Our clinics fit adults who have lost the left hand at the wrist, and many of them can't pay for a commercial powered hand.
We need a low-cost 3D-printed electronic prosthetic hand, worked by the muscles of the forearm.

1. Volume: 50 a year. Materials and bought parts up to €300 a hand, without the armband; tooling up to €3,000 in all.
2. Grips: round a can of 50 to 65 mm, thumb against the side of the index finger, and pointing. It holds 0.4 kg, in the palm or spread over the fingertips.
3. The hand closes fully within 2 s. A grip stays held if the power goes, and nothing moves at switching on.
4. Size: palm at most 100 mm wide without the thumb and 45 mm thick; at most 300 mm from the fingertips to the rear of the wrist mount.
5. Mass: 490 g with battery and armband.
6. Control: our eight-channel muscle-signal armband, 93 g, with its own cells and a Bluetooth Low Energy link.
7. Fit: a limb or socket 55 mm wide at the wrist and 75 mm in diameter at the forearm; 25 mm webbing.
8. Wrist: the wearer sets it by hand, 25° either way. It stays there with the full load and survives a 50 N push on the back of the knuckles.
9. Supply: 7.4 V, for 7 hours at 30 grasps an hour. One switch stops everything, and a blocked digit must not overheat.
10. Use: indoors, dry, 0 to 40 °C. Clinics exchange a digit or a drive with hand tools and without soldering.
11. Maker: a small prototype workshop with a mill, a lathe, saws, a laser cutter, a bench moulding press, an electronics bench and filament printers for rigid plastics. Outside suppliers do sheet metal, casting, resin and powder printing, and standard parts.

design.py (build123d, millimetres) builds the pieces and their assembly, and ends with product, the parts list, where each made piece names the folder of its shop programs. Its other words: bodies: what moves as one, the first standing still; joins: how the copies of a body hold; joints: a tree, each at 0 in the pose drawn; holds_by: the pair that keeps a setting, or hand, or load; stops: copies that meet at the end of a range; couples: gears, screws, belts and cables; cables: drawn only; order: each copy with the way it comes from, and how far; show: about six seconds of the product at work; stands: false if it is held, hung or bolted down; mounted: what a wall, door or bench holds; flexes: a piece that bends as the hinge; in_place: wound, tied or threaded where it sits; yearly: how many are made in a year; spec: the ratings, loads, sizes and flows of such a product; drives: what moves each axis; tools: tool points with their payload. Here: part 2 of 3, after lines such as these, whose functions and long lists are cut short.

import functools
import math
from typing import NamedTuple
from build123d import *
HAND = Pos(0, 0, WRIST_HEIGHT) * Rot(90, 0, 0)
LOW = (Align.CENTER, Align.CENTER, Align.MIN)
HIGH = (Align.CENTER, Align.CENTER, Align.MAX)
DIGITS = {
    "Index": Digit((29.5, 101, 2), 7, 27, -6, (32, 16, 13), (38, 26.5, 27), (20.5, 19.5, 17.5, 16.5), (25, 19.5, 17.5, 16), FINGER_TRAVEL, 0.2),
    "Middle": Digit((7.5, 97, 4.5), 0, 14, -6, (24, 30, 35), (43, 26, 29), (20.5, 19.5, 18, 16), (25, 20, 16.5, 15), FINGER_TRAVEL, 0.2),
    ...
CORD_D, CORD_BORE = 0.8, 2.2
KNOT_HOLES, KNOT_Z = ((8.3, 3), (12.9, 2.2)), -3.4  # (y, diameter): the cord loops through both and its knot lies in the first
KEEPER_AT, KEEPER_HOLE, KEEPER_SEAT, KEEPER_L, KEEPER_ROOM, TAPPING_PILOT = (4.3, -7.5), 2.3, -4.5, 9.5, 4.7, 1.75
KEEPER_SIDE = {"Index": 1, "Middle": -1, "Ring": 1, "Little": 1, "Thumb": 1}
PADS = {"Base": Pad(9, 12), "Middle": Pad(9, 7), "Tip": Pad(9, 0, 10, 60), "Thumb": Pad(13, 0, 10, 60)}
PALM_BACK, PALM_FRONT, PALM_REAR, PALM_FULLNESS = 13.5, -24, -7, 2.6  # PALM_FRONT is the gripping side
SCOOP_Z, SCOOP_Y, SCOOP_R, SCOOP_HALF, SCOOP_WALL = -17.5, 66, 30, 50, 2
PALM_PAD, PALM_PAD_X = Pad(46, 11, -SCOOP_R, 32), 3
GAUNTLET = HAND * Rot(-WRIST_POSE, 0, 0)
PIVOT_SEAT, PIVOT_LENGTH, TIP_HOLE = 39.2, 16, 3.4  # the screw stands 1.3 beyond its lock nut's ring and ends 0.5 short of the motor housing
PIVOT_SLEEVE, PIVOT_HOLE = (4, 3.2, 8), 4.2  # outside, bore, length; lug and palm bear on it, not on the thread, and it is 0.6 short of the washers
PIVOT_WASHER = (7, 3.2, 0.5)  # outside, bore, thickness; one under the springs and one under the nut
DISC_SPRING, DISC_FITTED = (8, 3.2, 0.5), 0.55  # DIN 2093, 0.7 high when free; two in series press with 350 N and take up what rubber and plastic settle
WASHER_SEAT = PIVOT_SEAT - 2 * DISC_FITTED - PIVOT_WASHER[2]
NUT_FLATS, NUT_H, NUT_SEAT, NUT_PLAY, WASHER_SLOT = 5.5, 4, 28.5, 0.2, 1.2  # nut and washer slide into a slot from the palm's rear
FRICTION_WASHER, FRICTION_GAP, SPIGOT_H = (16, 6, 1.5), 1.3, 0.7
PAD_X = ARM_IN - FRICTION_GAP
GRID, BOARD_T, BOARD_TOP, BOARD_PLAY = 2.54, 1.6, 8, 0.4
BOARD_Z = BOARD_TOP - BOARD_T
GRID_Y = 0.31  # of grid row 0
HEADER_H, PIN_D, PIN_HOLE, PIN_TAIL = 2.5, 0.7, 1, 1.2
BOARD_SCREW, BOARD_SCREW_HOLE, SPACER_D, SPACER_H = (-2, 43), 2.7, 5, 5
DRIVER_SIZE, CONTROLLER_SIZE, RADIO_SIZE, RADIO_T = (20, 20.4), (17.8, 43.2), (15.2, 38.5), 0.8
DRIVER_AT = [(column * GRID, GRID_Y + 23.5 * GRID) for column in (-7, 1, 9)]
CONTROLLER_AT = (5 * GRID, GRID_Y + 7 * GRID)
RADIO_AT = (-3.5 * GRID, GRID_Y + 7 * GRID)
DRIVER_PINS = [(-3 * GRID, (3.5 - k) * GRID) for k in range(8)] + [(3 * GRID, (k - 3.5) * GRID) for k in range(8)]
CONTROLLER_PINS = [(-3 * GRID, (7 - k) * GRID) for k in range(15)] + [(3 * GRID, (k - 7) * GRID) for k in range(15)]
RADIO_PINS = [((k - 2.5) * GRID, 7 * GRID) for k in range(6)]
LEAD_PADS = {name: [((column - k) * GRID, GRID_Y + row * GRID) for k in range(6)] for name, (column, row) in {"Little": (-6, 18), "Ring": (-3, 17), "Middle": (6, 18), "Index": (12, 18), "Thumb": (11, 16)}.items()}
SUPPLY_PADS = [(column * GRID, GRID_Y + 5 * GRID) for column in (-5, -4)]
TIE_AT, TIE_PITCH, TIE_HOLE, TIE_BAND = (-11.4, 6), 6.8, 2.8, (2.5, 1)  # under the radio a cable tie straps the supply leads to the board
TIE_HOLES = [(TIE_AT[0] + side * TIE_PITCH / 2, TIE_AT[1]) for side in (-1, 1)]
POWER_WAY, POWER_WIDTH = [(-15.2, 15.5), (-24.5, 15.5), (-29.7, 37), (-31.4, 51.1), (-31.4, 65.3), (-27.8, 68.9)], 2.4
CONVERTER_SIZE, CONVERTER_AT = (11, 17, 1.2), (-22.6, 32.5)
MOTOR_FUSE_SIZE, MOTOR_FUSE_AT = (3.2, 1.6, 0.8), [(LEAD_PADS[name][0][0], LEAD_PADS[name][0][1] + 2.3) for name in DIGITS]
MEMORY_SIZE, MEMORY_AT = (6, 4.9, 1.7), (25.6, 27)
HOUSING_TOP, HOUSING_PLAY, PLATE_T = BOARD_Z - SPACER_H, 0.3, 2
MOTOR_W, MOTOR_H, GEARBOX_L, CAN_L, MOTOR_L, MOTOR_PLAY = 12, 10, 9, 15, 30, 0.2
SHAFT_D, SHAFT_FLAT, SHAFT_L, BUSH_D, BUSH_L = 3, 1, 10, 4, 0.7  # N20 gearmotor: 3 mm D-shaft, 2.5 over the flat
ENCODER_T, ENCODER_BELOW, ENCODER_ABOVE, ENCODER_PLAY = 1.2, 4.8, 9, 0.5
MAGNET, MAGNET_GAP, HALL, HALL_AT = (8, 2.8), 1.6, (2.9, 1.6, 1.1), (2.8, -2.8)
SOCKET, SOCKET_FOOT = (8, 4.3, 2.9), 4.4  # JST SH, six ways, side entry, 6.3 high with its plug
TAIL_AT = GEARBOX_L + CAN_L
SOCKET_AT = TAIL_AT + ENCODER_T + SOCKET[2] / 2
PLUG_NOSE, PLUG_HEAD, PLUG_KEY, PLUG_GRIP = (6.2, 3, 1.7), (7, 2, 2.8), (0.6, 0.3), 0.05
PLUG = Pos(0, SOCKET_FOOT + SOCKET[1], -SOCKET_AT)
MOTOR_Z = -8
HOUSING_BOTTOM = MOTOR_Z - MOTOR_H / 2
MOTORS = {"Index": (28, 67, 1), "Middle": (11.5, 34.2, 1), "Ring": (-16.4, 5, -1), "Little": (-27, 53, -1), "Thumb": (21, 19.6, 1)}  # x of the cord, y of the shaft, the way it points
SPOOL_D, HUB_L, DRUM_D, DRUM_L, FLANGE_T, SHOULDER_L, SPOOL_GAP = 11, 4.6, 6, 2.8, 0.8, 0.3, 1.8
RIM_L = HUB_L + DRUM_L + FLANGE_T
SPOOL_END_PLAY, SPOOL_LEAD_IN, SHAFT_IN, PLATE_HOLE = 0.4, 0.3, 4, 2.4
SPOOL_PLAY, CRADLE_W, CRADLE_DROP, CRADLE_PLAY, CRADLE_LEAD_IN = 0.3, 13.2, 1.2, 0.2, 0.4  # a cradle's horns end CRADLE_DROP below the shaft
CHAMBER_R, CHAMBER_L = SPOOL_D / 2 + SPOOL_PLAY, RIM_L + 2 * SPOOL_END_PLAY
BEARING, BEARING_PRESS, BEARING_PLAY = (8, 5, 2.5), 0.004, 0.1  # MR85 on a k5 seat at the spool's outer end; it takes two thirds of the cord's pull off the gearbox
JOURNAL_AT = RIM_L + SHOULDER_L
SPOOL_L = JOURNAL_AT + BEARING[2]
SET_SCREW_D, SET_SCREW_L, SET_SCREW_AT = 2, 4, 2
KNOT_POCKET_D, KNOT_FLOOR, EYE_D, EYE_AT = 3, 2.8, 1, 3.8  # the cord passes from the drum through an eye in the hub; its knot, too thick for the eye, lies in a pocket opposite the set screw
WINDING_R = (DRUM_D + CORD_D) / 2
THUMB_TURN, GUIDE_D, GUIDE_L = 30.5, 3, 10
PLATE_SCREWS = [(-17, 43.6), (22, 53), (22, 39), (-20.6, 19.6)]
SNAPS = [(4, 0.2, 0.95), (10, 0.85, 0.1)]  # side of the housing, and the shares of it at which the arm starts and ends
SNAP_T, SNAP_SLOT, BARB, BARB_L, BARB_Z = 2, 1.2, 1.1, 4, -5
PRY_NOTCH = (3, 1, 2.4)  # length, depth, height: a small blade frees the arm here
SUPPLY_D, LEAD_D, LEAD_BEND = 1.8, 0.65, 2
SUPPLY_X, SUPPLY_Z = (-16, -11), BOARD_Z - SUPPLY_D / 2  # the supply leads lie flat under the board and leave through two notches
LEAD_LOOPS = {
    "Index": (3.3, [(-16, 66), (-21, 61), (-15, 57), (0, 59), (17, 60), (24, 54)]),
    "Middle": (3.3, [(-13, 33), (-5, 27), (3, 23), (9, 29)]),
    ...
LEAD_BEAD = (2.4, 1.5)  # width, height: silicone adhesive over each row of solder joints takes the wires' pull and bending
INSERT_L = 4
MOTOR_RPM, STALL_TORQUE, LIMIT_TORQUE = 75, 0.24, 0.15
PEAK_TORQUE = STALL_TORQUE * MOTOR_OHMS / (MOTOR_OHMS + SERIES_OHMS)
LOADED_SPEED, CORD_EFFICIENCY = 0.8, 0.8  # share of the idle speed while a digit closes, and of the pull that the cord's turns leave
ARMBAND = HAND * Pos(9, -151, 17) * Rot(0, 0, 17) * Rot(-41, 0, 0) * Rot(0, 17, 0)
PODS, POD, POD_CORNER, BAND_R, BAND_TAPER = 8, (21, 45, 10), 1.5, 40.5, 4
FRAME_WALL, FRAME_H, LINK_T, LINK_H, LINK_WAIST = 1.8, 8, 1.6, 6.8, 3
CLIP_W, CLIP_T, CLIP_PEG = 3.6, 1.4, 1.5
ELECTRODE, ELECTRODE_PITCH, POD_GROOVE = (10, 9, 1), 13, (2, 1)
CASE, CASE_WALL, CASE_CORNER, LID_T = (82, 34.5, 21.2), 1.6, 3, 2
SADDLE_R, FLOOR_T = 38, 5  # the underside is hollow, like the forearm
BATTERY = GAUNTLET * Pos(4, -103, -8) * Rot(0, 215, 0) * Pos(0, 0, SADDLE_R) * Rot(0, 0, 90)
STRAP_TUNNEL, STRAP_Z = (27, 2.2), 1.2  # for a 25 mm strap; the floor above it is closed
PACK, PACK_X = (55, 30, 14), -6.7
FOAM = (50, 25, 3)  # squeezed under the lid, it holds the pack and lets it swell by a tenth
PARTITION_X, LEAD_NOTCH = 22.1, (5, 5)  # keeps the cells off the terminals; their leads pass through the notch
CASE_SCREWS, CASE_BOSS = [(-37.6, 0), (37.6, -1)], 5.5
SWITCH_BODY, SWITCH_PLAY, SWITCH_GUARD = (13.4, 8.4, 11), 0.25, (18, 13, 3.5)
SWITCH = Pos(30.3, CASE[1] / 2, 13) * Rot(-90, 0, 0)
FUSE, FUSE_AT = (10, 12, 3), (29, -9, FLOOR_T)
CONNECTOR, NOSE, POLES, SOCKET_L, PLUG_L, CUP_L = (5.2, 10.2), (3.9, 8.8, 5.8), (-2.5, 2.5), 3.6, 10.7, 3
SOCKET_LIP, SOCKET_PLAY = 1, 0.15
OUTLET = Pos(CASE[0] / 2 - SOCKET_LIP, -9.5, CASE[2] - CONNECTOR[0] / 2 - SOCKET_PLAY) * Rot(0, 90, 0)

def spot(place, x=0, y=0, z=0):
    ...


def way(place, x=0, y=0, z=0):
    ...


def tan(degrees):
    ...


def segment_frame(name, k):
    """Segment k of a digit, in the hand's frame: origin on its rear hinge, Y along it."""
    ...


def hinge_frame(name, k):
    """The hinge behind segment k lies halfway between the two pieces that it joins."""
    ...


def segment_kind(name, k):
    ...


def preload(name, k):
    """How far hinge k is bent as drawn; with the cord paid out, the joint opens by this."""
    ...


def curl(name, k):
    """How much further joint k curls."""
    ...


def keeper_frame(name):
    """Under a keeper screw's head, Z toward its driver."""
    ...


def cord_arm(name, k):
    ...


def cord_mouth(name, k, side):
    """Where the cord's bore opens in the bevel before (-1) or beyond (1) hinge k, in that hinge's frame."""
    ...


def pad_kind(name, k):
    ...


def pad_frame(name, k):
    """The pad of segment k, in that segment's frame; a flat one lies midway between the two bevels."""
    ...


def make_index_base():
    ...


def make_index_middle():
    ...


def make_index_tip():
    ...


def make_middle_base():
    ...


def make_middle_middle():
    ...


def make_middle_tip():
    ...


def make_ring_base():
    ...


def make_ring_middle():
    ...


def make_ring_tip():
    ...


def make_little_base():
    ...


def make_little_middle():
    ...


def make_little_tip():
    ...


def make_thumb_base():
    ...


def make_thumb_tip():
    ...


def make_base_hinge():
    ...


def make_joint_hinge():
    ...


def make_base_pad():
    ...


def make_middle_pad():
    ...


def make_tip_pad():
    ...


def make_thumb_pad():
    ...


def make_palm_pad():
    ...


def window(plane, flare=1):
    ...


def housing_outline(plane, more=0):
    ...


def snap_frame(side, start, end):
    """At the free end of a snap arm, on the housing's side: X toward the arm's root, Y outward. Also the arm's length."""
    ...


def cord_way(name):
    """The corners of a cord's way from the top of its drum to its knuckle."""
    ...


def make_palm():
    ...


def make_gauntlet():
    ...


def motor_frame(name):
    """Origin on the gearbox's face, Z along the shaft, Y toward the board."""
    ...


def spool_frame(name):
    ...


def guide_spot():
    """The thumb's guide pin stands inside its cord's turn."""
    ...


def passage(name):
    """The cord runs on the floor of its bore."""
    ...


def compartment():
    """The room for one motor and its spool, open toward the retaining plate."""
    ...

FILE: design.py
def make_motor_housing():
    with BuildPart() as housing:
        extrude(housing_outline(Plane.XY.offset(HOUSING_BOTTOM)), amount=HOUSING_TOP - HOUSING_BOTTOM)
        room = compartment()
        for name in MOTORS:
            add(motor_frame(name) * room, mode=Mode.SUBTRACT)
            add(passage(name), mode=Mode.SUBTRACT)
        # Two snap arms, which bend along the layers
        for snap in SNAPS:
            plane, length = snap_frame(*snap)
            with BuildSketch(plane):
                with Locations((-SNAP_SLOT, -SNAP_T - SNAP_SLOT)):
                    Rectangle(length + SNAP_SLOT, SNAP_SLOT, align=Align.MIN)
                    Rectangle(SNAP_SLOT, SNAP_T + 2 * SNAP_SLOT, align=Align.MIN)
            extrude(amount=20, both=True, mode=Mode.SUBTRACT)
            barb = [(-0.2, BARB_Z), (BARB, BARB_Z), (BARB, BARB_Z - 0.6), (-0.2, BARB_Z - 4)]
            extrude(Face(Wire.make_polygon([plane.origin + plane.y_dir * out + Vector(0, 0, z) for out, z in barb])), amount=BARB_L, dir=plane.x_dir)
            with Locations(Pos(0, 0, HOUSING_TOP) * plane.location * Pos(BARB_L, 0, 0)):
                Box(PRY_NOTCH[0], 2 * PRY_NOTCH[1], 2 * PRY_NOTCH[2], mode=Mode.SUBTRACT)
        # Seats of the heat-set inserts and the thumb cord's guide pin
        with Locations(*[Pos(x, y, HOUSING_BOTTOM) * Rot(180, 0, 0) for x, y in PLATE_SCREWS]):
            Hole(1.5, INSERT_L + 1.5)
        with Locations((*BOARD_SCREW, HOUSING_TOP)):
            Hole(1.75, INSERT_L + 1)
        with Locations((*guide_spot(), HOUSING_TOP)):
            Hole(GUIDE_D / 2 + 0.05, GUIDE_L)
    return housing.part


def make_retaining_plate():
    """It holds the motors in their pockets, and its cradles close the spools' chambers."""
    shaft_z = MOTOR_Z - HOUSING_BOTTOM + PLATE_T
    chambers = [(spot(spool_frame(name), z=RIM_L / 2).X, y) for name, (_, y, _) in MOTORS.items()]
    with BuildPart() as plate:
        with BuildSketch():
            add(housing_outline(Plane.XY))
            with Locations(*PLATE_SCREWS):
                Circle(PLATE_HOLE / 2, mode=Mode.SUBTRACT)
        extrude(amount=PLATE_T)
        with Locations(*chambers):
            Box(CHAMBER_L - 2 * CRADLE_PLAY, CRADLE_W, shaft_z - CRADLE_DROP, align=LOW)
        chamfer(plate.edges().group_by(Axis.Z)[-1], CRADLE_LEAD_IN)
        with Locations(*[Pos(x, y, shaft_z) * Rot(0, 90, 0) for x, y in chambers]):
            Cylinder(CHAMBER_R, CHAMBER_L, mode=Mode.SUBTRACT)
    return plate.part


def make_spool():
    with BuildPart() as spool:
        with BuildSketch(Plane.XZ):
            with Locations((SHAFT_D / 2, 0)):
                for d, length in ((SPOOL_D, RIM_L), (DRUM_D, JOURNAL_AT), (BEARING[1] + BEARING_PRESS, SPOOL_L)):
                    Rectangle((d - SHAFT_D) / 2, length, align=Align.MIN)
            with Locations((DRUM_D / 2, HUB_L)):
                Rectangle(SPOOL_D, DRUM_L, align=Align.MIN, mode=Mode.SUBTRACT)
        revolve(axis=Axis.Z)
        ends = spool.edges().filter_by(GeomType.CIRCLE).group_by(Axis.Z)
        chamfer([ends[0].sort_by(SortBy.RADIUS)[0], ends[-1].sort_by(SortBy.RADIUS)[-1]], SPOOL_LEAD_IN)
        # The set screw bears on the shaft's flat
        with Locations(Pos(0, 0, SET_SCREW_AT) * Rot(-90, 0, 0)):
            Cylinder(SET_SCREW_D / 2, SPOOL_D, align=LOW, mode=Mode.SUBTRACT)
        # The cord's eye, along the hub, and the pocket for its knot
        with Locations((0, -EYE_AT, 0)):
            Cylinder(EYE_D / 2, HUB_L, align=LOW, mode=Mode.SUBTRACT)
        with BuildSketch(Plane.XZ.offset(KNOT_FLOOR)):
            with Locations((0, SET_SCREW_AT)):
                Circle(KNOT_POCKET_D / 2)
        extrude(amount=SPOOL_D / 2, mode=Mode.SUBTRACT)
    return spool.part


def make_bearing_inner():
    return ring(DRUM_D + 0.2, *BEARING[1:])


def make_bearing_outer():
    return ring(BEARING[0], DRUM_D + 0.24, BEARING[2])


def make_gearmotor():
    with BuildPart() as motor:
        Box(MOTOR_W, MOTOR_H, GEARBOX_L, align=HIGH)
        with BuildSketch(Plane.XY.offset(-GEARBOX_L)):
            Circle(MOTOR_W / 2)
            Rectangle(MOTOR_W, MOTOR_H, mode=Mode.INTERSECT)
        extrude(amount=-CAN_L)
        Cylinder(BUSH_D / 2, BUSH_L, align=LOW)
        with Locations((0, 0, BUSH_L)):
            Hole(SHAFT_D / 2 + 0.02, BUSH_L + SHAFT_IN)
    return motor.part


def make_gearmotor_shaft():
    with BuildPart() as shaft:
        with Locations((0, 0, -SHAFT_IN)):
            Cylinder(SHAFT_D / 2 - 0.015, SHAFT_IN + SHAFT_L, align=LOW)
        chamfer(shaft.edges().sort_by(Axis.Z)[-1], 0.3)
        with Locations((0, SHAFT_FLAT, SPOOL_GAP - 0.2)):
            Box(SHAFT_D, SHAFT_D, SHAFT_L, align=(Align.CENTER, Align.MIN, Align.MIN), mode=Mode.SUBTRACT)
    return shaft.part


def make_gearmotor_encoder():
    """The board on the motor's tail, with two Hall sensors under the magnet disc and the socket beside it."""
    face = -TAIL_AT - ENCODER_T
    with BuildPart() as encoder:
        with Locations((0, -ENCODER_BELOW, face)):
            Box(MOTOR_W, ENCODER_BELOW + ENCODER_ABOVE, ENCODER_T, align=(Align.CENTER, Align.MIN, Align.MIN))
        with Locations(*[Pos(side * HALL_AT[0], HALL_AT[1], face) * Rot(0, 0, side * 45) for side in (-1, 1)]):
            Box(*HALL, align=HIGH)
        with Locations((0, 0, face)):
            Cylinder(1, MAGNET_GAP, align=HIGH)
        with Locations((0, 0, face - MAGNET_GAP)):
            Cylinder(MAGNET[0] / 2, MAGNET[1], align=HIGH)
        with Locations((0, SOCKET_FOOT, -SOCKET_AT)):
            Box(*SOCKET, align=(Align.CENTER, Align.MIN, Align.CENTER))
        add(PLUG * plug_body(PLUG_NOSE[0] - PLUG_GRIP), mode=Mode.SUBTRACT)
    return encoder.part


def plug_body(width):
    """Origin on the socket's mouth, Y toward the wires; two ribs key it."""
    with BuildPart() as plug:
        Box(*PLUG_HEAD, align=(Align.CENTER, Align.MIN, Align.CENTER))
        Box(width, *PLUG_NOSE[1:], align=(Align.CENTER, Align.MAX, Align.CENTER))
        with Locations(*[(side * (width - PLUG_KEY[0]) / 2, 0, PLUG_NOSE[2] / 2) for side in (-1, 1)]):
            Box(PLUG_KEY[0], PLUG_NOSE[1], PLUG_KEY[1], align=(Align.CENTER, Align.MAX, Align.MIN))
    return plug.part


def make_motor_plug():
    return plug_body(PLUG_NOSE[0])


# ---------------------------------------------------------------- boards
@functools.cache
def board_outline():
    with BuildSketch() as shape:
        add(window(Plane.XY))
        offset(amount=-BOARD_PLAY)
        split(bisect_by=Plane.XZ.offset(-PALM_REAR), keep=Keep.BOTTOM)
    return shape.face()


def shifted(pins, at):
    return [(at[0] + x, at[1] + y) for x, y in pins]


def pads():
    modules = [*(shifted(DRIVER_PINS, at) for at in DRIVER_AT), shifted(CONTROLLER_PINS, CONTROLLER_AT), shifted(RADIO_PINS, RADIO_AT)]
    return [pad for row in (*modules, *LEAD_PADS.values(), SUPPLY_PADS) for pad in row]


def perforation():
    """The prototyping grid, wherever no module covers it and the supply doesn't run."""
    face, taken, track = board_outline(), pads(), Wire.make_polygon(POWER_WAY, close=False)
    rim = face.outer_wire().positions([k / 400 for k in range(400)])
    covers = [*((at, DRIVER_SIZE) for at in DRIVER_AT), (CONTROLLER_AT, CONTROLLER_SIZE), (RADIO_AT, RADIO_SIZE)]
    covers += [(CONVERTER_AT, CONVERTER_SIZE), (MEMORY_AT, MEMORY_SIZE), *((at, MOTOR_FUSE_SIZE) for at in MOTOR_FUSE_AT)]
    grid = [(column * GRID, GRID_Y + row * GRID) for column in range(-14, 15) for row in range(-2, 33)]
    return [
        p for p in grid
        if math.dist(p, BOARD_SCREW) > 4
        and all(abs(p[0] - at[0]) > size[0] / 2 + 0.4 or abs(p[1] - at[1]) > size[1] / 2 + 0.4 for at, size in covers)
        and all(math.dist(p, pad) > 1 for pad in taken)
        and all(math.dist(p, (q.X, q.Y)) > 2 for q in rim)
        and face.is_inside(p)
        and track.distance_to(p) > POWER_WIDTH / 2 + PIN_HOLE
    ]


def make_carrier_board():
    with BuildPart() as board:
        with BuildSketch():
            add(board_outline())
            with Locations(*pads(), *perforation()):
                Circle(PIN_HOLE / 2, mode=Mode.SUBTRACT)
            with Locations(BOARD_SCREW):
                Circle(BOARD_SCREW_HOLE / 2, mode=Mode.SUBTRACT)
            with Locations(*TIE_HOLES):
                Circle(TIE_HOLE / 2, mode=Mode.SUBTRACT)
        extrude(amount=BOARD_T)
    return board.part


def row_middle(name):
    return sum((Vector(pad) for pad in LEAD_PADS[name]), Vector()) / len(LEAD_PADS[name])


def make_lead_bead():
    """As it sets round six wires; z = 0 is the board's underside."""
    with BuildPart() as bead:
        with BuildSketch():
            SlotCenterToCenter(5 * GRID, LEAD_BEAD[0])
        extrude(amount=-LEAD_BEAD[1])
        fillet(bead.edges().group_by(Axis.Z)[0], LEAD_BEAD[1] / 3)
        with GridLocations(GRID, 1, 6, 1):
            Hole(PIN_HOLE / 2)
    return bead.part


def make_cable_tie():
    """As drawn tight and cut off; z = 0 is the board's underside."""
    half = (TIE_PITCH - TIE_BAND[1]) / 2
    loop = [(-half, BOARD_T), (-half, -0.6), (-SUPPLY_D, -SUPPLY_D), (SUPPLY_D, -SUPPLY_D), (half, -0.6), (half, BOARD_T)]
    with BuildPart() as tie:
        with BuildSketch(Plane.XZ):
            Polygon(*loop, align=None)
            offset(amount=TIE_BAND[1])
            Polygon(*loop, align=None, mode=Mode.SUBTRACT)
        extrude(amount=TIE_BAND[0] / 2, both=True)
        with Locations((half, 0, 0)):
            Box(4, 4.4, 3.4, align=(Align.MIN, Align.CENTER, Align.MAX))
    return tie.part


# Each bought module stands on z = 0, the carrier's top: its laminate, its plastic packages and its metal.
MODULE_TOP = HEADER_H + BOARD_T


def laminate(size, pins, spare=()):
    with BuildPart() as board:
        with BuildSketch(Plane.XY.offset(HEADER_H)):
            Rectangle(*size)
            with Locations(*pins, *spare):
                Circle(PIN_D / 2, mode=Mode.SUBTRACT)
        extrude(amount=BOARD_T)
    return board.part


def blocks(rows, z=MODULE_TOP):
    """Rows of (x, y, width, length, height, turn)."""
    with BuildPart() as parts:
        for x, y, width, length, height, turn in rows:
            with Locations(Pos(x, y, z) * Rot(0, 0, turn)):
                Box(width, length, height, align=LOW)
    return parts.part


def packages(pins, rows, z=MODULE_TOP):
    with BuildPart() as plastic:
        with BuildSketch():
            with Locations(*pins):
                Rectangle(GRID - 0.1, GRID + 0.02)
                Rectangle(GRID + 0.02, GRID - 0.6)
            with Locations(*pins):
                Circle(PIN_D / 2, mode=Mode.SUBTRACT)
        extrude(amount=HEADER_H)
        add(blocks(rows, z))
    return plastic.part


def metal(pins, rows, z=MODULE_TOP):
    with BuildPart() as shiny:
        with Locations(*[(x, y, -BOARD_T - PIN_TAIL) for x, y in pins]):
            Cylinder(PIN_D / 2, PIN_TAIL + BOARD_T + MODULE_TOP, align=LOW)
        with Locations(*[(x, y, MODULE_TOP) for x, y in pins]):
            Cone(1, PIN_D / 2, 1, align=LOW)
        add(blocks(rows, z))
    return shiny.part


def make_driver_board():
    return laminate(DRIVER_SIZE, DRIVER_PINS)


def make_driver_chip():
    return packages(DRIVER_PINS, [(0, -1.5, 5.6, 8.2, 1.6, 0)])


def make_driver_pins():
    return metal(DRIVER_PINS, [*((x, -1.5, 1, 7.6, 0.5, 0) for x in (-3.3, 3.3)), *((x, 6.3, 1.3, 2.4, 1, 0) for x in (-1.7, 1.7)), *((x, 3.9, 1.6, 0.8, 0.6, 0) for x in (-1.7, 1.7))])


def make_controller_board():
    return laminate(CONTROLLER_SIZE, CONTROLLER_PINS, [(x * GRID, y * GRID) for x in (-1, 0, 1) for y in (7, 8)])


def make_controller_chip():
    return packages(CONTROLLER_PINS, [(0, -5, 7, 7, 1.2, 45), *((x, 10, 0.9, 1.7, 0.5, 0) for x in (-3, -1, 1, 3))])


def make_controller_pins():
    """With the USB Mini-B socket, the reset button, the lamps, the resonator and the processor's leads."""
    crystal = [(-3.3, 0.3, 1.3, 3.2, 0.9, -45), (-4.6, 2.6, 0.8, 1.6, 0.6, -45)]
    leads = [(4 * math.cos(math.radians(turn)), 4 * math.sin(math.radians(turn)) - 5, 1, 6, 0.4, turn) for turn in (45, 135, 225, 315)]
    with BuildPart() as shiny:
        add(metal(CONTROLLER_PINS, [(0, -18.5, 7.7, 9.2, 4, 0), (0, 5, 5, 3.2, 2, 0), (0, 5, 2.6, 1.4, 2.6, 0), *crystal, *((x, 13, 1.2, 2, 0.7, 0) for x in (-3, -1, 1, 3)), *leads]))
        with Locations((0, -20, MODULE_TOP + 2)):
            Box(6.9, 7, 3.1, mode=Mode.SUBTRACT)
        # The windows of the shell's spring tongues
        with Locations(*[(x, -19.5, MODULE_TOP + 4) for x in (-1.9, 1.9)]):
            Box(1.2, 3.6, 1, mode=Mode.SUBTRACT)
    return shiny.part


def make_converter():
    """With its inductor and its chip; z = 0 is its bare underside."""
    with BuildPart() as converter:
        add(blocks([(0, 0, *CONVERTER_SIZE, 0)], 0))
        add(blocks([(0, 3, 6, 6, 2.6, 0), (0, -4, 4, 5, 1.6, 0)], CONVERTER_SIZE[2]))
    return converter.part


def make_motor_fuse():
    return blocks([(0, 0, *MOTOR_FUSE_SIZE, 0)], 0)


def make_memory():
    return blocks([(0, 0, *MEMORY_SIZE, 0)], 0)


def make_radio_board():
    """The breakout board with the radio's own small board on it."""
    with BuildPart() as board:
        add(laminate(RADIO_SIZE, RADIO_PINS))
        add(blocks([(0, -5.7, 13, 27, RADIO_T, 0)]))
    return board.part


def make_radio_chip():
    with BuildPart() as plastic:
        add(packages(RADIO_PINS, [(-0.5, -0.5, 6, 6, 0.9, 0)], MODULE_TOP + RADIO_T))
        add(blocks([(x, 11.5, 3, 1.6, 1.1, 0) for x in (-0.5, 4)]))
    return plastic.part


def make_radio_pins():
    """With the button, the crystals, the edge pads and the meander antenna."""
    antenna = [(x, -15.5, 0.5, 5, 0.1, 0) for x in (-5, -3, -1, 1, 3, 5)] + [(x, -15.5 + 2.25 * (-1) ** k, 2, 0.5, 0.1, 0) for k, x in enumerate((-4, -2, 0, 2, 4))]
    edge = [(x, 6.5 - 1.5 * k, 1, 0.9, 0.2, 0) for x in (-6, 6) for k in range(13)]
    with BuildPart() as shiny:
        add(metal(RADIO_PINS, [(-2.5, -7, 3.2, 2.5, 0.7, 0), (1, 5, 3.2, 1.5, 0.7, 0), (2.5, -8, 1.2, 2, 0.6, 0), *antenna, *edge], MODULE_TOP + RADIO_T))
        add(blocks([(-5.5, 12, 3, 4, 2, 0), *((x, 14.5, 1.6, 0.8, 0.5, 0) for x in (-1, 1.5, 4))]))
        with Locations((-5.5, 12, MODULE_TOP + 2)):
            Cylinder(0.9, 0.7, align=LOW)
    return shiny.part


# ---------------------------------------------------------------- battery
def make_battery_case():
    with BuildPart() as case:
        # Body, with a saddle for the forearm and a tunnel for the strap
        with BuildSketch(Plane.XY.offset(CASE[2])):
            RectangleRounded(*CASE[:2], CASE_CORNER)
        extrude(amount=-CASE[2] - 3)
        with Locations(Pos(0, 0, -SADDLE_R) * Rot(0, 90, 0)):
            Cylinder(SADDLE_R, CASE[0] + 2, mode=Mode.SUBTRACT)
        with Locations((0, 0, STRAP_Z)):
            Box(STRAP_TUNNEL[0], CASE[1] + 2, STRAP_TUNNEL[1], align=LOW, mode=Mode.SUBTRACT)
        # One room for the pack, one for fuse, switch and socket
        with BuildSketch(Plane.XY.offset(FLOOR_T)):
            RectangleRounded(CASE[0] - 2 * CASE_WALL, CASE[1] - 2 * CASE_WALL, CASE_CORNER - CASE_WALL)
            with Locations(*CASE_SCREWS):
                Circle(CASE_BOSS / 2, mode=Mode.SUBTRACT)
            with Locations((PARTITION_X, 0)):
                Rectangle(CASE_WALL, CASE[1], mode=Mode.SUBTRACT)
        extrude(amount=CASE[2], mode=Mode.SUBTRACT)
        with Locations((PARTITION_X, 0, CASE[2])):
            Box(CASE_WALL, *LEAD_NOTCH, align=HIGH, mode=Mode.SUBTRACT)
        with Locations(*[(x, y, CASE[2]) for x, y in CASE_SCREWS]):
            Hole(TAPPING_PILOT / 2, 7)
        # The switch's cut-out with its lead-in, between two guards
        with BuildSketch(Plane(SWITCH)):
            Rectangle(SWITCH_BODY[0] + 2 * SWITCH_PLAY, SWITCH_BODY[1] + 2 * SWITCH_PLAY)
        extrude(amount=-CASE_WALL, mode=Mode.SUBTRACT)
        flank = case.faces().sort_by(Axis.Y)[-1]
        chamfer(flank.inner_wires().sort_by_distance(spot(SWITCH))[0].edges(), 0.3)
        with Locations(*[SWITCH * Pos(0, side * SWITCH_GUARD[1] / 2, 0) for side in (-1, 1)]):
            Box(SWITCH_GUARD[0], CASE_WALL, SWITCH_GUARD[2], align=LOW)
        # The socket drops in from the lid's side: a lip takes the pull of its plug, a shoulder the push
        with Locations(OUTLET * Pos(-CONNECTOR[0] / 2 - SOCKET_PLAY, 0, 0)):
            Box(CASE[2] - FLOOR_T, CONNECTOR[1] + 2 * CASE_WALL, SOCKET_L + CASE_WALL, align=(Align.MIN, Align.CENTER, Align.MAX))
            Box(CONNECTOR[0] + 2 * SOCKET_PLAY, CONNECTOR[1] + 2 * SOCKET_PLAY, SOCKET_L + SOCKET_PLAY, align=(Align.MIN, Align.CENTER, Align.MAX), mode=Mode.SUBTRACT)
            Box((CONNECTOR[0] + NOSE[0]) / 2 + 2 * SOCKET_PLAY, NOSE[1] + 2 * SOCKET_PLAY, 2 * SOCKET_LIP, align=(Align.MIN, Align.CENTER, Align.MIN), mode=Mode.SUBTRACT)
            Box(CONNECTOR[0] - 1, POLES[1] - POLES[0] + 2.8, SOCKET_L + CUP_L, align=(Align.MIN, Align.CENTER, Align.MAX), mode=Mode.SUBTRACT)
    return case.part


def make_battery_lid():
    with BuildPart() as lid:
        with BuildSketch():
            RectangleRounded(*CASE[:2], CASE_CORNER)
            with Locations(*CASE_SCREWS):
                Circle(PLATE_HOLE / 2, mode=Mode.SUBTRACT)
        extrude(amount=LID_T)
    return lid.part


def make_battery_foam():
    """As fitted, squeezed to the gap."""
    with BuildPart() as foam:
        Box(*FOAM[:2], CASE[2] - FLOOR_T - PACK[2], align=HIGH)
    return foam.part


def make_fuse():
    with BuildPart() as fuse:
        Box(*FUSE, align=LOW)
        fillet(fuse.edges().filter_by(Axis.Z), 2)
    return fuse.part


def make_battery_socket():
    with BuildPart() as socket:
        Box(*CONNECTOR, SOCKET_L, align=HIGH)
        Box(*NOSE, align=LOW)
        with Locations(*[(0, y, -SOCKET_L) for y in POLES]):
            Cylinder(1.2, CUP_L, align=HIGH)
    return socket.part


def make_battery_plug():
    with BuildPart() as plug:
        Box(*CONNECTOR, PLUG_L, align=LOW)
        Box(NOSE[0] - PLUG_GRIP, NOSE[1] - PLUG_GRIP, NOSE[2] - SOCKET_LIP, align=LOW, mode=Mode.SUBTRACT)
        with Locations(*[(0, y, PLUG_L) for y in POLES]):
            Cylinder(1.2, CUP_L, align=LOW)
    return plug.part


def make_battery():
    with BuildPart() as pack:
        Box(*PACK, align=LOW)
        fillet(pack.edges().filter_by(Axis.X), 2)
    return pack.part


def make_switch():
    with BuildPart() as switch:
        Box(*SWITCH_BODY, align=HIGH)
        Box(15, 10.4, 1.5, align=LOW)
        with BuildSketch(Plane.XZ):
            Polygon((-5, 1.5), (5, 1.5), (5, 4), (0, 2.4), align=None)
        extrude(amount=3.2, both=True)
        with BuildSketch(Plane.YZ):
            half = SWITCH_BODY[1] / 2
            Polygon((-half - 0.7, -CASE_WALL), (-half, -5), (half, -5), (half + 0.7, -CASE_WALL), align=None)
        extrude(amount=2, both=True)
        with Locations(*[(x, 0, -SWITCH_BODY[2]) for x in (-3, 3)]):
            Box(0.6, 3.6, 4, align=HIGH)
    return switch.part

# ---------------------------------------------------------------- armband, bought complete
def pod_places():
    return [Rot(0, 360 / PODS * k, 0) * Pos(0, 0, BAND_R) * Rot(-BAND_TAPER, 0, 0) for k in range(PODS)]


def make_armband_pod():
    """With a groove for its elastic frame and a seat for each skin contact."""
    with BuildPart() as pod:
        with BuildSketch():
            RectangleRounded(*POD[:2], POD_CORNER)
        extrude(amount=POD[2])
        fillet(pod.edges().group_by(Axis.Z)[-1], 0.8)
        with Locations(*[(side * POD[0] / 2, 0, FRAME_H / 2) for side in (-1, 1)]):
            Box(2 * POD_GROOVE[1], POD[1] - 4 * POD_CORNER, POD_GROOVE[0], mode=Mode.SUBTRACT)
        contact = make_armband_electrode()
        for k in (-1, 0, 1):
            add(Pos(0, k * ELECTRODE_PITCH, 0) * contact, mode=Mode.SUBTRACT)
    return pod.part


def make_armband_electrode():
    with BuildPart() as electrode:
        with BuildSketch():
            RectangleRounded(*ELECTRODE[:2], POD_CORNER)
        extrude(amount=ELECTRODE[2], both=True)
        with Locations((0, 0, ELECTRODE[2])):
            Box(ELECTRODE[0] + 2, ELECTRODE[1] + 2, 0.4, align=LOW)
    return electrode.part


def link_corners():
    """Where the two links leave a pod's frame, seen from the middle of the gap."""
    return [spot(Rot(0, -180 / PODS, 0) * pod_places()[0], POD[0] / 2 + FRAME_WALL / 2, side * (POD[1] / 2 - 0.5), FRAME_H / 2) for side in (1, -1)]


def link_places():
    level = Pos(0, 0, sum(c.Z for c in link_corners()) / 2) * Rot(-BAND_TAPER, 0, 0)
    return [Rot(0, 360 / PODS * (k + 0.5), 0) * level for k in range(PODS)]


def make_armband_clip():
    """A sizing clip hooks into the bends of two links, so that their gap stretches less."""
    bends = [(0, math.copysign(LINK_WAIST + LINK_T * math.hypot(c.X, abs(c.Y) - LINK_WAIST) / abs(c.X), c.Y)) for c in link_corners()]
    with BuildPart() as clip:
        with BuildSketch():
            with Locations(*bends):
                Circle(CLIP_PEG / 2)
        extrude(amount=LINK_H / 2, both=True)
        with BuildSketch(Plane.XY.offset(LINK_H / 2)):
            with Locations((0, (bends[0][1] + bends[1][1]) / 2)):
                SlotCenterToCenter(math.dist(*bends), CLIP_W, rotation=90)
        extrude(amount=CLIP_T)
        with BuildSketch(Plane.XY.offset(-LINK_H / 2)):
            with Locations(*bends):
                Circle(CLIP_W / 2)
        extrude(amount=-CLIP_T)
    return clip.part


def make_armband_links():
    """An elastic frame round each pod, and two zigzag links from each frame to the next."""
    with BuildPart() as links:
        with BuildSketch(*pod_places()):
            RectangleRounded(POD[0] + 2 * FRAME_WALL, POD[1] + 2 * FRAME_WALL, POD_CORNER + FRAME_WALL)
        extrude(amount=FRAME_H)
        with BuildSketch(*link_places()):
            for c in link_corners():
                with BuildLine():
                    FilletPolyline((c.X, c.Y), (0, math.copysign(LINK_WAIST, c.Y)), (-c.X, c.Y), radius=LINK_T)
                trace(line_width=LINK_T)
        extrude(amount=LINK_H / 2, both=True)
        with BuildSketch(*pod_places()):
            RectangleRounded(*POD[:2], POD_CORNER)
        extrude(amount=POD[2], mode=Mode.SUBTRACT)
        with Locations(*[place * Pos(side * POD[0] / 2, 0, FRAME_H / 2) for place in pod_places() for side in (-1, 1)]):
            Box(2 * POD_GROOVE[1], POD[1] - 4 * POD_CORNER, POD_GROOVE[0])
    return links.part


# ---------------------------------------------------------------- standard parts
def screw(d, length, head_d, head_h, socket):
    with BuildPart() as piece:
        Cylinder(head_d / 2, head_h, align=LOW)
        fillet(piece.edges().sort_by(Axis.Z)[-1], head_h * 0.6)
        Cylinder(d / 2, length, align=HIGH)
        with BuildSketch(Plane.XY.offset(head_h)):
            if socket:
                RegularPolygon(socket / 2, 6, major_radius=False)
            else:
                Rectangle(d, d / 4)
                Rectangle(d / 4, d)
        extrude(amount=-head_h * 0.6, mode=Mode.SUBTRACT)
    return piece.part


def ring(outside, inside, height, align=LOW):
    with BuildPart() as piece:
        Cylinder(outside / 2, height, align=align)
        Cylinder(inside / 2, height, align=align, mode=Mode.SUBTRACT)
    return piece.part


def make_pivot_screw():
    return screw(3, PIVOT_LENGTH, 5.7, 1.65, 2)


def make_pivot_nut():
    with BuildPart() as nut:
        with BuildSketch():
            RegularPolygon(NUT_FLATS / 2, 6, major_radius=False, rotation=30)
        extrude(amount=2.4)
        Cylinder(2.6, NUT_H, align=LOW)
        Hole(1.5)
    return nut.part


def make_friction_washer():
    """As fitted, squeezed to the gap."""
    return ring(*FRICTION_WASHER[:2], FRICTION_GAP)


def make_pivot_sleeve():
    return ring(*PIVOT_SLEEVE)


def make_pivot_washer():
    return ring(*PIVOT_WASHER)


def make_disc_spring():
    """As fitted, standing on its inner rim."""
    outside, inside, t = DISC_SPRING
    with BuildPart() as disc:
        with BuildSketch(Plane.XZ):
            Polygon((inside / 2, 0), (outside / 2, DISC_FITTED - t), (outside / 2, DISC_FITTED), (inside / 2, t), align=None)
        revolve(axis=Axis.Z)
    return disc.part


def make_keeper_screw():
    return screw(2.2, KEEPER_L, 4.2, 1.8, 0)


def make_board_screw():
    return screw(2.5, 10, 5, 2.1, 0)


def make_board_spacer():
    return ring(SPACER_D, BOARD_SCREW_HOLE, SPACER_H)


def make_board_insert():
    return ring(3.5, 2.5, INSERT_L, HIGH)


def make_plate_screw():
    return screw(2, 6, 4, 1.6, 0)


def make_plate_insert():
    return ring(3, 2, INSERT_L, HIGH)


def make_lid_screw():
    return screw(2.2, 6.5, 4.2, 1.8, 0)


def make_set_screw():
    with BuildPart() as piece:
        Cylinder(SET_SCREW_D / 2, SET_SCREW_L, align=HIGH)
        with BuildSketch():
            RegularPolygon(0.45, 6, major_radius=False)
        extrude(amount=-1.5, mode=Mode.SUBTRACT)
    return piece.part


def make_guide_pin():
    with BuildPart() as pin:
        Cylinder(GUIDE_D / 2, GUIDE_L, align=LOW)
        chamfer(pin.edges().filter_by(GeomType.CIRCLE), 0.3)
    return pin.part


PIVOTS = [HAND * Rot(0, 90, 0), HAND * Rot(0, -90, 0)]  # Z outward
JOINTS = [(name, k) for name, d in DIGITS.items() for k in range(len(d.lengths))]
SMALL_JOINTS = [(name, k) for name, k in JOINTS if k]
PAD_SEGMENTS = {kind: [joint for joint in JOINTS if pad_kind(*joint) == kind] for kind in PADS}


def pad_places(kind):
    return [HAND * segment_frame(*joint) * pad_frame(*joint) for joint in PAD_SEGMENTS[kind]]


if __name__ == "__main__":
    base_hinge, joint_hinge = make_base_hinge(), make_joint_hinge()
    gearmotor, shaft, encoder, spool, set_screw = make_gearmotor(), make_gearmotor_shaft(), make_gearmotor_encoder(), make_spool(), make_set_screw()
    driver_board, driver_chip, driver_pins = make_driver_board(), make_driver_chip(), make_driver_pins()
    pod, electrode = make_armband_pod(), make_armband_electrode()
    assembly = Compound(children=[
        GAUNTLET * make_gauntlet(),  # Gauntlet-1
        HAND * make_palm(),  # Palm-1
        *[place * Pos(0, 0, PIVOT_SEAT) * make_pivot_screw() for place in PIVOTS],  # Pivot screw
        *[place * Pos(0, 0, z) * make_pivot_washer() for z in (WASHER_SEAT, NUT_SEAT) for place in PIVOTS],  # Pivot washer
        *[place * Pos(0, 0, z) * Rot(turn, 0, 0) * make_disc_spring() for z, turn in ((PIVOT_SEAT - 2 * DISC_FITTED, 0), (PIVOT_SEAT, 180)) for place in PIVOTS],  # Disc spring
        *[place * Pos(0, 0, NUT_SEAT + PIVOT_WASHER[2]) * make_pivot_sleeve() for place in PIVOTS],  # Pivot sleeve
        *[place * Pos(0, 0, PAD_X) * make_friction_washer() for place in PIVOTS],  # Friction washer
        *[place * Pos(0, 0, NUT_SEAT) * Rot(180, 0, 0) * make_pivot_nut() for place in PIVOTS],  # Pivot nut
        HAND * segment_frame("Index", 0) * make_index_base(),  # Index base-1
        HAND * segment_frame("Index", 1) * make_index_middle(),  # Index middle-1
        HAND * segment_frame("Index", 2) * make_index_tip(),  # Index tip-1
        HAND * segment_frame("Middle", 0) * make_middle_base(),  # Middle base-1
        HAND * segment_frame("Middle", 1) * make_middle_middle(),  # Middle middle-1
        HAND * segment_frame("Middle", 2) * make_middle_tip(),  # Middle tip-1
        HAND * segment_frame("Ring", 0) * make_ring_base(),  # Ring base-1
        HAND * segment_frame("Ring", 1) * make_ring_middle(),  # Ring middle-1
        HAND * segment_frame("Ring", 2) * make_ring_tip(),  # Ring tip-1
        HAND * segment_frame("Little", 0) * make_little_base(),  # Little base-1
        HAND * segment_frame("Little", 1) * make_little_middle(),  # Little middle-1
        HAND * segment_frame("Little", 2) * make_little_tip(),  # Little tip-1
        HAND * segment_frame("Thumb", 0) * make_thumb_base(),  # Thumb base-1
        HAND * segment_frame("Thumb", 1) * make_thumb_tip(),  # Thumb tip-1
        *[HAND * hinge_frame(name, 0) * Rot(0, 90 - 90 * KEEPER_SIDE[name], 0) * base_hinge for name in DIGITS],  # Base hinge
        *[HAND * hinge_frame(name, k) * joint_hinge for name, k in SMALL_JOINTS],  # Joint hinge
        *[HAND * keeper_frame(name) * make_keeper_screw() for name in DIGITS],  # Keeper screw
        *[place * make_base_pad() for place in pad_places("Base")],  # Base pad
        *[place * make_middle_pad() for place in pad_places("Middle")],  # Middle pad
        *[place * make_tip_pad() for place in pad_places("Tip")],  # Tip pad
        *[place * make_thumb_pad() for place in pad_places("Thumb")],  # Thumb pad
        HAND * Pos(PALM_PAD_X, SCOOP_Y, SCOOP_Z) * Rot(0, 0, 180) * make_palm_pad(),  # Palm pad-1
        HAND * make_motor_housing(),  # Motor housing-1
        HAND * Pos(0, 0, HOUSING_BOTTOM - PLATE_T) * make_retaining_plate(),  # Retaining plate-1
        *[HAND * Pos(x, y, HOUSING_BOTTOM) * Rot(180, 0, 0) * make_plate_insert() for x, y in PLATE_SCREWS],  # Plate insert
        *[HAND * Pos(x, y, HOUSING_BOTTOM - PLATE_T) * Rot(180, 0, 0) * make_plate_screw() for x, y in PLATE_SCREWS],  # Plate screw
        HAND * Pos(*guide_spot(), HOUSING_TOP - GUIDE_L) * make_guide_pin(),  # Guide pin-1
        *[HAND * motor_frame(name) * gearmotor for name in DIGITS],  # Gearmotor
        *[HAND * motor_frame(name) * shaft for name in DIGITS],  # Gearmotor shaft
        *[HAND * motor_frame(name) * encoder for name in DIGITS],  # Gearmotor encoder
        *[HAND * motor_frame(name) * PLUG * make_motor_plug() for name in DIGITS],  # Motor plug
        *[HAND * spool_frame(name) * spool for name in DIGITS],  # Spool
        *[HAND * spool_frame(name) * Pos(0, 0, JOURNAL_AT) * make_bearing_inner() for name in DIGITS],  # Bearing inner
        *[HAND * spool_frame(name) * Pos(0, 0, JOURNAL_AT) * make_bearing_outer() for name in DIGITS],  # Bearing outer
        *[HAND * spool_frame(name) * Pos(0, SHAFT_FLAT + SET_SCREW_L, SET_SCREW_AT) * Rot(-90, 0, 0) * set_screw for name in DIGITS],  # Set screw
        HAND * Pos(*BOARD_SCREW, HOUSING_TOP) * make_board_insert(),  # Board insert-1
        HAND * Pos(*BOARD_SCREW, HOUSING_TOP) * make_board_spacer(),  # Board spacer-1
        HAND * Pos(*BOARD_SCREW, BOARD_TOP) * make_board_screw(),  # Board screw-1
        HAND * Pos(0, 0, BOARD_Z) * make_carrier_board(),  # Carrier board-1
        HAND * Pos(*TIE_AT, BOARD_Z) * make_cable_tie(),  # Cable tie-1
        *[HAND * Pos(row_middle(name) + Vector(0, 0, BOARD_Z)) * make_lead_bead() for name in DIGITS],  # Lead bead
        *[HAND * Pos(*at, BOARD_TOP) * driver_board for at in DRIVER_AT],  # Driver board
        *[HAND * Pos(*at, BOARD_TOP) * driver_chip for at in DRIVER_AT],  # Driver chip
        *[HAND * Pos(*at, BOARD_TOP) * driver_pins for at in DRIVER_AT],  # Driver pins
        HAND * Pos(*CONTROLLER_AT, BOARD_TOP) * make_controller_board(),  # Controller board-1
        HAND * Pos(*CONTROLLER_AT, BOARD_TOP) * make_controller_chip(),  # Controller chip-1
        HAND * Pos(*CONTROLLER_AT, BOARD_TOP) * make_controller_pins(),  # Controller pins-1
        HAND * Pos(*RADIO_AT, BOARD_TOP) * make_radio_board(),  # Radio board-1
        HAND * Pos(*RADIO_AT, BOARD_TOP) * make_radio_chip(),  # Radio chip-1
        HAND * Pos(*RADIO_AT, BOARD_TOP) * make_radio_pins(),  # Radio pins-1
        HAND * Pos(*CONVERTER_AT, BOARD_TOP) * make_converter(),  # Converter-1
        *[HAND * Pos(*at, BOARD_TOP) * make_motor_fuse() for at in MOTOR_FUSE_AT],  # Motor fuse
        HAND * Pos(*MEMORY_AT, BOARD_TOP) * make_memory(),  # Memory-1
        BATTERY * make_battery_case(),  # Battery case-1
        BATTERY * Pos(0, 0, CASE[2]) * make_battery_lid(),  # Battery lid-1
        *[BATTERY * Pos(x, y, CASE[2] + LID_T) * make_lid_screw() for x, y in CASE_SCREWS],  # Lid screw
        BATTERY * Pos(PACK_X, 0, FLOOR_T) * make_battery(),  # Battery-1
        BATTERY * Pos(PACK_X, 0, CASE[2]) * make_battery_foam(),  # Battery foam-1
        BATTERY * Pos(*FUSE_AT) * make_fuse(),  # Fuse-1
        BATTERY * OUTLET * make_battery_socket(),  # Battery socket-1
        BATTERY * OUTLET * Pos(0, 0, SOCKET_LIP) * make_battery_plug(),  # Battery plug-1
        BATTERY * SWITCH * make_switch(),  # Switch-1
        ARMBAND * make_armband_links(),  # Armband links-1
        ARMBAND * link_places()[0] * make_armband_clip(),  # Armband clip-1
        *[ARMBAND * place * pod for place in pod_places()],  # Armband pod
        *[ARMBAND * place * Pos(0, k * ELECTRODE_PITCH, 0) * electrode for place in pod_places() for k in (-1, 0, 1)],  # Armband electrode
    ])


# ---------------------------------------------------------------- the product
def joint_name(name, k):
    return f"{name.lower()} {segment_kind(name, k)}"


def segment_name(name, k):
    return f"{name} {segment_kind(name, k)}"


def body_behind(name, k):
    return joint_name(name, k - 1) if k else "palm"


def copy_behind(name, k):
    return f"{segment_name(name, k - 1)}-1" if k else "Palm-1"


def hinge_copy(name, k):
    return f"Joint hinge-{SMALL_JOINTS.index((name, k)) + 1}" if k else f"Base hinge-{NUMBER[name]}"


def copies(piece, count):
    return [f"{piece}-{k + 1}" for k in range(count)]


def joints_of(name):
    return range(len(DIGITS[name].lengths))


def spool_ratio(name):
    """Degrees of the spool for one of the base joint: the cord that all joints of the digit give up, over the drum's radius."""
    take_up = sum(2 * cord_arm(name, k) * tan(curl(name, k) / 2) for k in joints_of(name))
    return round(math.degrees(take_up / WINDING_R) / curl(name, 0), 2)


def drive(name):
    n, lever = NUMBER[name], CORD_EFFICIENCY * cord_arm(name, 0) / WINDING_R
    return {"joint": joint_name(name, 0), "by": [f"Gearmotor-{n}", f"Gearmotor shaft-{n}"],
            "rated": round(LIMIT_TORQUE * lever, 3), "peak": round(PEAK_TORQUE * lever, 3), "speed": round(MOTOR_RPM * 6 * LOADED_SPEED / spool_ratio(name))}


def tendon(name):
    """Braided polyethylene; of its windings on the drum a quarter turn is drawn"""
    x, y, _ = MOTORS[name]
    stations = [("palm", spot(HAND, *c)) for c in cord_way(name)[:-1]]
    for k in joints_of(name):
        place = HAND * hinge_frame(name, k)
        stations += [(body_behind(name, k), spot(place, *cord_mouth(name, k, -1))), (joint_name(name, k), spot(place, *cord_mouth(name, k, 1)))]
    stations.append((joint_name(name, k), spot(HAND * segment_frame(name, k), 0, KNOT_HOLES[1][0], KNOT_Z)))
    drum = [HAND * Pos(x, y, MOTOR_Z) * Rot(turn, 0, 0) for turn in (90, 60, 30)]
    through = [[f"{name.lower()} spool", spot(place, z=WINDING_R), way(place, y=1)] for place in drum]
    for (body, a), (other, b) in zip(stations, stations[1:]):
        if body == other:
            through += [[body, a + (b - a) * share, (b - a).normalized()] for share in (0.04, 0.96)]
    return {"d": CORD_D, "finish": "white plastic", "through": through}


def motor_leads(name):
    """Motor, encoder supply, two Hall signals, ground, motor: six wires side by side from the plug, round their loop and up to the carrier's pads."""
    z, loop = LEAD_LOOPS[name]
    plug, up = motor_frame(name) * PLUG * Pos(0, PLUG_HEAD[1], 0), Vector(0, 0, 1)
    line = [spot(plug), *(Vector(x, y, z) for x, y in loop), row_middle(name) + Vector(0, 0, z)]
    runs = [Vector(b.X - a.X, b.Y - a.Y).normalized() for a, b in zip(line, line[2:])]
    out, back = Vector(math.copysign(1, line[1].X - line[0].X), 0), Vector(0, math.copysign(1, line[-1].Y - line[-2].Y))
    hand = up.cross(out).dot(way(plug, x=1))
    wires = []
    for k, (pad, colour) in enumerate(zip(LEAD_PADS[name], ("red", "blue", "yellow", "green", "black", "white"))):
        start, end = spot(plug, k - 2.5), Vector(*pad, BOARD_Z)
        points = [
            (start, up), (start + (out + up) * LEAD_BEND, out),
            *((p + up.cross(run) * hand * (k - 2.5), run) for p, run in zip(line[1:], runs)),
            (Vector(*pad, z) - back * LEAD_BEND * 1.5, back), (end - up * LEAD_BEAD[1], up), (end, up),
        ]
        wires.append({"d": LEAD_D, "finish": f"{colour} plastic", "through": [["palm", spot(HAND, *p), way(HAND, *d)] for p, d in points]})
    return wires


def supply_lead(k):
    """From pad k flat along the board, under the tie, through its notch at the wrist and inside the gauntlet's arm, with a slack loop, to the battery plug. Only the bare end turns up into the pad."""
    x, y = SUPPLY_PADS[k]
    pair = SUPPLY_D * (k - 0.5)
    on_palm = [(x, y, SUPPLY_Z), (TIE_AT[0] + pair, TIE_AT[1], SUPPLY_Z), *((SUPPLY_X[k], PALM_REAR + inside, SUPPLY_Z) for inside in (3, -1))]
    on_arm = [((-24, -34, -2), (-0.3, -1, -0.2)), ((-28, -52, -7), (-0.2, -1, -0.4)), ((-30.5, -58, -16), (-0.2, 0.1, -1)), ((-32.5, -51, -24), (-0.2, 1, -0.4)), ((-34.5, -45, -32), (-0.2, 0, -1))]
    return {"d": SUPPLY_D, "finish": "orange plastic", "through": [
        *(["palm", spot(HAND, *p), way(HAND, y=-1)] for p in on_palm),
        *(["forearm", spot(HAND, x + pair, y, z), way(HAND, *d)] for (x, y, z), d in on_arm),
        ["forearm", spot(BATTERY * OUTLET, 0, POLES[k], SOCKET_LIP + PLUG_L + CUP_L), way(BATTERY * OUTLET, z=-1)],
    ]}


def case_lead(colour, *points):
    return {"d": SUPPLY_D, "finish": f"{colour} plastic", "through": [["forearm", spot(BATTERY, *p), way(BATTERY, *d)] for p, d in points]}


def pad_copy(name, k):
    kind = pad_kind(name, k)
    return f"{kind} pad-{PAD_SEGMENTS[kind].index((name, k)) + 1}"


def digit_steps(name):
    """From the tip back, each hinge and segment slides on from the thumb's side until its catch closes; then the pads are glued on."""
    last = joints_of(name)[-1]
    steps = [{"put": [f"{segment_name(name, last)}-1"]}]
    for k in reversed(joints_of(name)):
        side = way(HAND * hinge_frame(name, k), x=1)
        steps += [{"put": [piece], "from": side, "travel": 30} for piece in [hinge_copy(name, k), copy_behind(name, k)][: 2 if k else 1]]
    return steps + [{"put": [pad_copy(name, k)], "from": way(HAND * segment_frame(name, k) * pad_frame(name, k), z=-1), "travel": 6} for k in joints_of(name)]


def knuckle_steps(name):
    return [
        {"group": name, "steps": digit_steps(name)},
        {"put": [f"@{name}"], "from": way(HAND * hinge_frame(name, 0), y=1), "travel": 25},
        {"put": [f"Keeper screw-{NUMBER[name]}"], "from": way(HAND * keeper_frame(name), z=1), "travel": 35},
    ]


def motor_steps(name):
    n, place = NUMBER[name], HAND * motor_frame(name)
    return [
        {"group": f"{name} spool", "steps": [{"put": [f"Spool-{n}"]}, {"put": [f"Bearing inner-{n}", f"Bearing outer-{n}"], "from": way(place, z=1), "travel": 5}]},
        {"put": [f"Gearmotor-{n}", f"Gearmotor shaft-{n}", f"Gearmotor encoder-{n}"]},
        {"put": [f"@{name} spool"], "from": way(place, z=1), "travel": 12},
        {"put": [f"Set screw-{n}"], "from": way(place, y=1), "travel": 8},
    ]


def module(kind, n=1):
    return [f"{kind} {part}-{n}" for part in ("board", "chip", "pins")]


def grip(index, middle, ring, little, thumb):
    """Each digit's share of its curl."""
    return {joint_name(name, 0): round(share * curl(name, 0)) for name, share in zip(DIGITS, (index, middle, ring, little, thumb))}


NUMBER = {name: k + 1 for k, name in enumerate(DIGITS)}
OPEN = {joint_name(name, 0): -preload(name, 0) for name in DIGITS}
PACK_END, NOTCH_Z, FUSE_END, FUSE_Z = PACK_X + PACK[0] / 2, CASE[2] - LEAD_NOTCH[1] + 1.2, FUSE_AT[1] + FUSE[1] / 2, FLOOR_T + FUSE[2] / 2
BACK, FRONT = way(HAND, z=1), way(HAND, z=-1)
MODULES = [*(module("Driver", n) for n in (1, 2, 3)), module("Controller"), module("Radio")]
FLAT_PARTS = ["Converter-1", *copies("Motor fuse", len(DIGITS)), "Memory-1"]
ARMBAND_COPIES = ["Armband links-1", "Armband clip-1", *copies("Armband pod", PODS), *copies("Armband electrode", 3 * PODS)]
GEARMOTOR = "N20 DC gear motor 6 V, 298:1 gearbox, 75 rpm, 0.67 A at stall, with Hall encoder"
DRIVER, CONTROLLER, RADIO = "TB6612FNG dual motor driver module, 1.2 A a channel", "Arduino Nano 3 module", "HM-10 Bluetooth Low Energy module 5 V"
BALL_BEARING = "MR85ZZ ball bearing 5 x 8 x 2.5"
EMG_BAND = "Myo EMG armband, eight channels, with its own cells and radio"

product = {
    "name": "Myoelectric prosthetic hand",
    "yearly": 50,
    "pieces": {
        "Palm": {"folder": "palm", "material": "ABS", "finish": "white plastic"},
        "Gauntlet": {"folder": "gauntlet", "material": "ABS", "finish": "white plastic"},
        **{segment_name(name, k): {"folder": joint_name(name, k).replace(" ", "_"), "material": "PLA", "finish": "#0a7be6 plastic"} for name, k in JOINTS},
        "Base hinge": {"folder": "base_hinge", "material": "TPU", "finish": "#b8282c plastic"},
        "Joint hinge": {"folder": "joint_hinge", "material": "TPU", "finish": "#b8282c plastic"},
        **{f"{kind} pad": {"folder": f"{kind.lower()}_pad", "material": "rubber NBR", "finish": "#0a7be6 rubber"} for kind in (*PADS, "Palm")},
        "Motor housing": {"folder": "motor_housing", "material": "PETG", "finish": "light grey plastic"},
        "Retaining plate": {"folder": "retaining_plate", "material": "PETG", "finish": "light grey plastic"},
        "Pivot sleeve": {"folder": "pivot_sleeve", "material": "brass C260", "finish": "brass"},
        "Spool": {"folder": "spool", "material": "aluminium 6061-T6", "finish": "aluminium",
                  "threads": [{"male": False, "d": SET_SCREW_D, "pitch": 0.4, "from": [0, SPOOL_D / 2, SET_SCREW_AT], "to": [0, SHAFT_D / 2, SET_SCREW_AT]}]},
        "Carrier board": {"folder": "carrier_board", "material": "FR4", "finish": "#089678 plastic"},
        "Battery case": {"folder": "battery_case", "material": "PETG", "finish": "dark grey plastic"},
        "Battery lid": {"folder": "battery_lid", "material": "PETG", "finish": "dark grey plastic"},
        "Gearmotor": {"bought": GEARMOTOR, "material": "steel", "finish": "steel", "grams": 9.5},
        "Gearmotor shaft": {"bought": GEARMOTOR, "material": "steel", "finish": "steel", "grams": 0.7},
        "Gearmotor encoder": {"bought": GEARMOTOR, "material": "FR4", "finish": "dark green plastic", "grams": 1.5},
        "Motor plug": {"bought": "JST SHR-06V-S plug, crimped to its six wires", "material": "PBT-GF30", "finish": "white plastic", "grams": 0.1},
        "Bearing inner": {"bought": BALL_BEARING, "material": "bearing steel 100Cr6", "finish": "steel", "grams": 0.15},
        "Bearing outer": {"bought": BALL_BEARING, "material": "bearing steel 100Cr6", "finish": "steel", "grams": 0.2},
        "Driver board": {"bought": DRIVER, "material": "FR4", "finish": "#e63c32 plastic", "grams": 1.2},
        "Driver chip": {"bought": DRIVER, "material": "PBT-GF30", "finish": "#303034 plastic", "grams": 0.5},
        "Driver pins": {"bought": DRIVER, "material": "brass", "finish": "tin", "grams": 0.7},
        "Controller board": {"bought": CONTROLLER, "material": "FR4", "finish": "#283478 plastic", "grams": 2.6},
        "Controller chip": {"bought": CONTROLLER, "material": "PBT-GF30", "finish": "#303034 plastic", "grams": 1.2},
        "Controller pins": {"bought": CONTROLLER, "material": "brass", "finish": "tin", "grams": 2.4},
        "Radio board": {"bought": RADIO, "material": "FR4", "finish": "#1e5482 plastic", "grams": 2.4},
        "Radio chip": {"bought": RADIO, "material": "PBT-GF30", "finish": "#303034 plastic", "grams": 0.4},
        "Radio pins": {"bought": RADIO, "material": "brass", "finish": "tin", "grams": 0.6},
        "Converter": {"bought": "Mini-360 step-down converter module, 1.8 A, 3 A at peaks, set to 6 V", "material": "FR4", "finish": "#283478 plastic", "grams": 1.2},
        "Motor fuse": {"bought": "polyfuse 1206, holds 0.16 A, trips at 0.37 A", "material": "FR4", "finish": "dark green plastic", "grams": 0.02},
        "Memory": {"bought": "ferroelectric memory 64 kbit, I2C, 5 V, SO-8", "material": "PBT-GF30", "finish": "#303034 plastic", "grams": 0.1},
        "Battery": {"bought": "lithium polymer battery pack 2S 7.4 V 850 mAh 10C with balancing protection board and thermistor", "finish": "blue plastic", "grams": 45},
        "Battery foam": {"bought": "self-adhesive foam tape 25 x 3, 50 long", "material": "foam", "finish": "black foam", "grams": 0.3},
        "Fuse": {"bought": "radial polyfuse 16 V, holds 1.6 A, trips at 3.2 A", "finish": "yellow plastic", "grams": 0.4},
        "Cable tie": {"bought": "cable tie 2.5 x 100", "material": "PA6", "finish": "white plastic", "grams": 0.1},
        "Lead bead": {"bought": "neutral-cure RTV silicone adhesive", "material": "silicone", "finish": "white rubber", "grams": 0.05},
        "Battery socket": {"bought": "XT30U-F socket 15 A", "material": "PA6", "finish": "black plastic", "grams": 0.9},
        "Battery plug": {"bought": "XT30U-M plug 15 A", "material": "PA6", "finish": "black plastic", "grams": 1},
        "Switch": {"bought": "KCD11 rocker switch 6 A", "material": "PA6", "finish": "black plastic", "grams": 2},
        "Armband links": {"bought": EMG_BAND, "material": "TPE", "finish": "black rubber", "grams": 21},
        "Armband clip": {"bought": EMG_BAND, "material": "PC-ABS", "finish": "black plastic", "grams": 0.15},
        "Armband pod": {"bought": EMG_BAND, "material": "PC-ABS", "finish": "#1c1d22 plastic", "grams": 7.5},
        "Armband electrode": {"bought": EMG_BAND, "material": "stainless steel 316", "finish": "stainless steel", "grams": 0.5},
        "Pivot screw": {"bought": f"ISO7380 M3x{PIVOT_LENGTH}", "finish": "stainless steel"},
        "Pivot nut": {"bought": "ISO10511 M3"},
        "Pivot washer": {"bought": "ISO7089 M3", "finish": "stainless steel"},
        "Disc spring": {"bought": "disc spring washer DIN 2093 8 x 3.2 x 0.5, 0.7 high", "material": "stainless spring steel 301", "finish": "stainless steel", "grams": 0.17},
        "Keeper screw": {"bought": f"TAPPING 2.2x{KEEPER_L}"},
        "Friction washer": {"bought": "rubber washer 6 x 16 x 1.5, 70 Shore A", "material": "rubber NBR", "finish": "white rubber", "grams": 0.3},
        "Board screw": {"bought": "ISO7045 M2.5x10"},
        "Board spacer": {"bought": "nylon spacer 2.7 x 5 x 5", "material": "PA6", "finish": "white plastic", "grams": 0.08},
        "Board insert": {"bought": f"INSERT M2.5x{INSERT_L}"},
        "Plate screw": {"bought": "ISO7045 M2x6"},
        "Plate insert": {"bought": f"INSERT M2x{INSERT_L}"},
        "Set screw": {"bought": f"ISO4026 M{SET_SCREW_D}x{SET_SCREW_L}"},
        "Guide pin": {"bought": f"ISO2338 {GUIDE_D}x{GUIDE_L}"},
        "Lid screw": {"bought": "TAPPING 2.2x6.5"},
    },
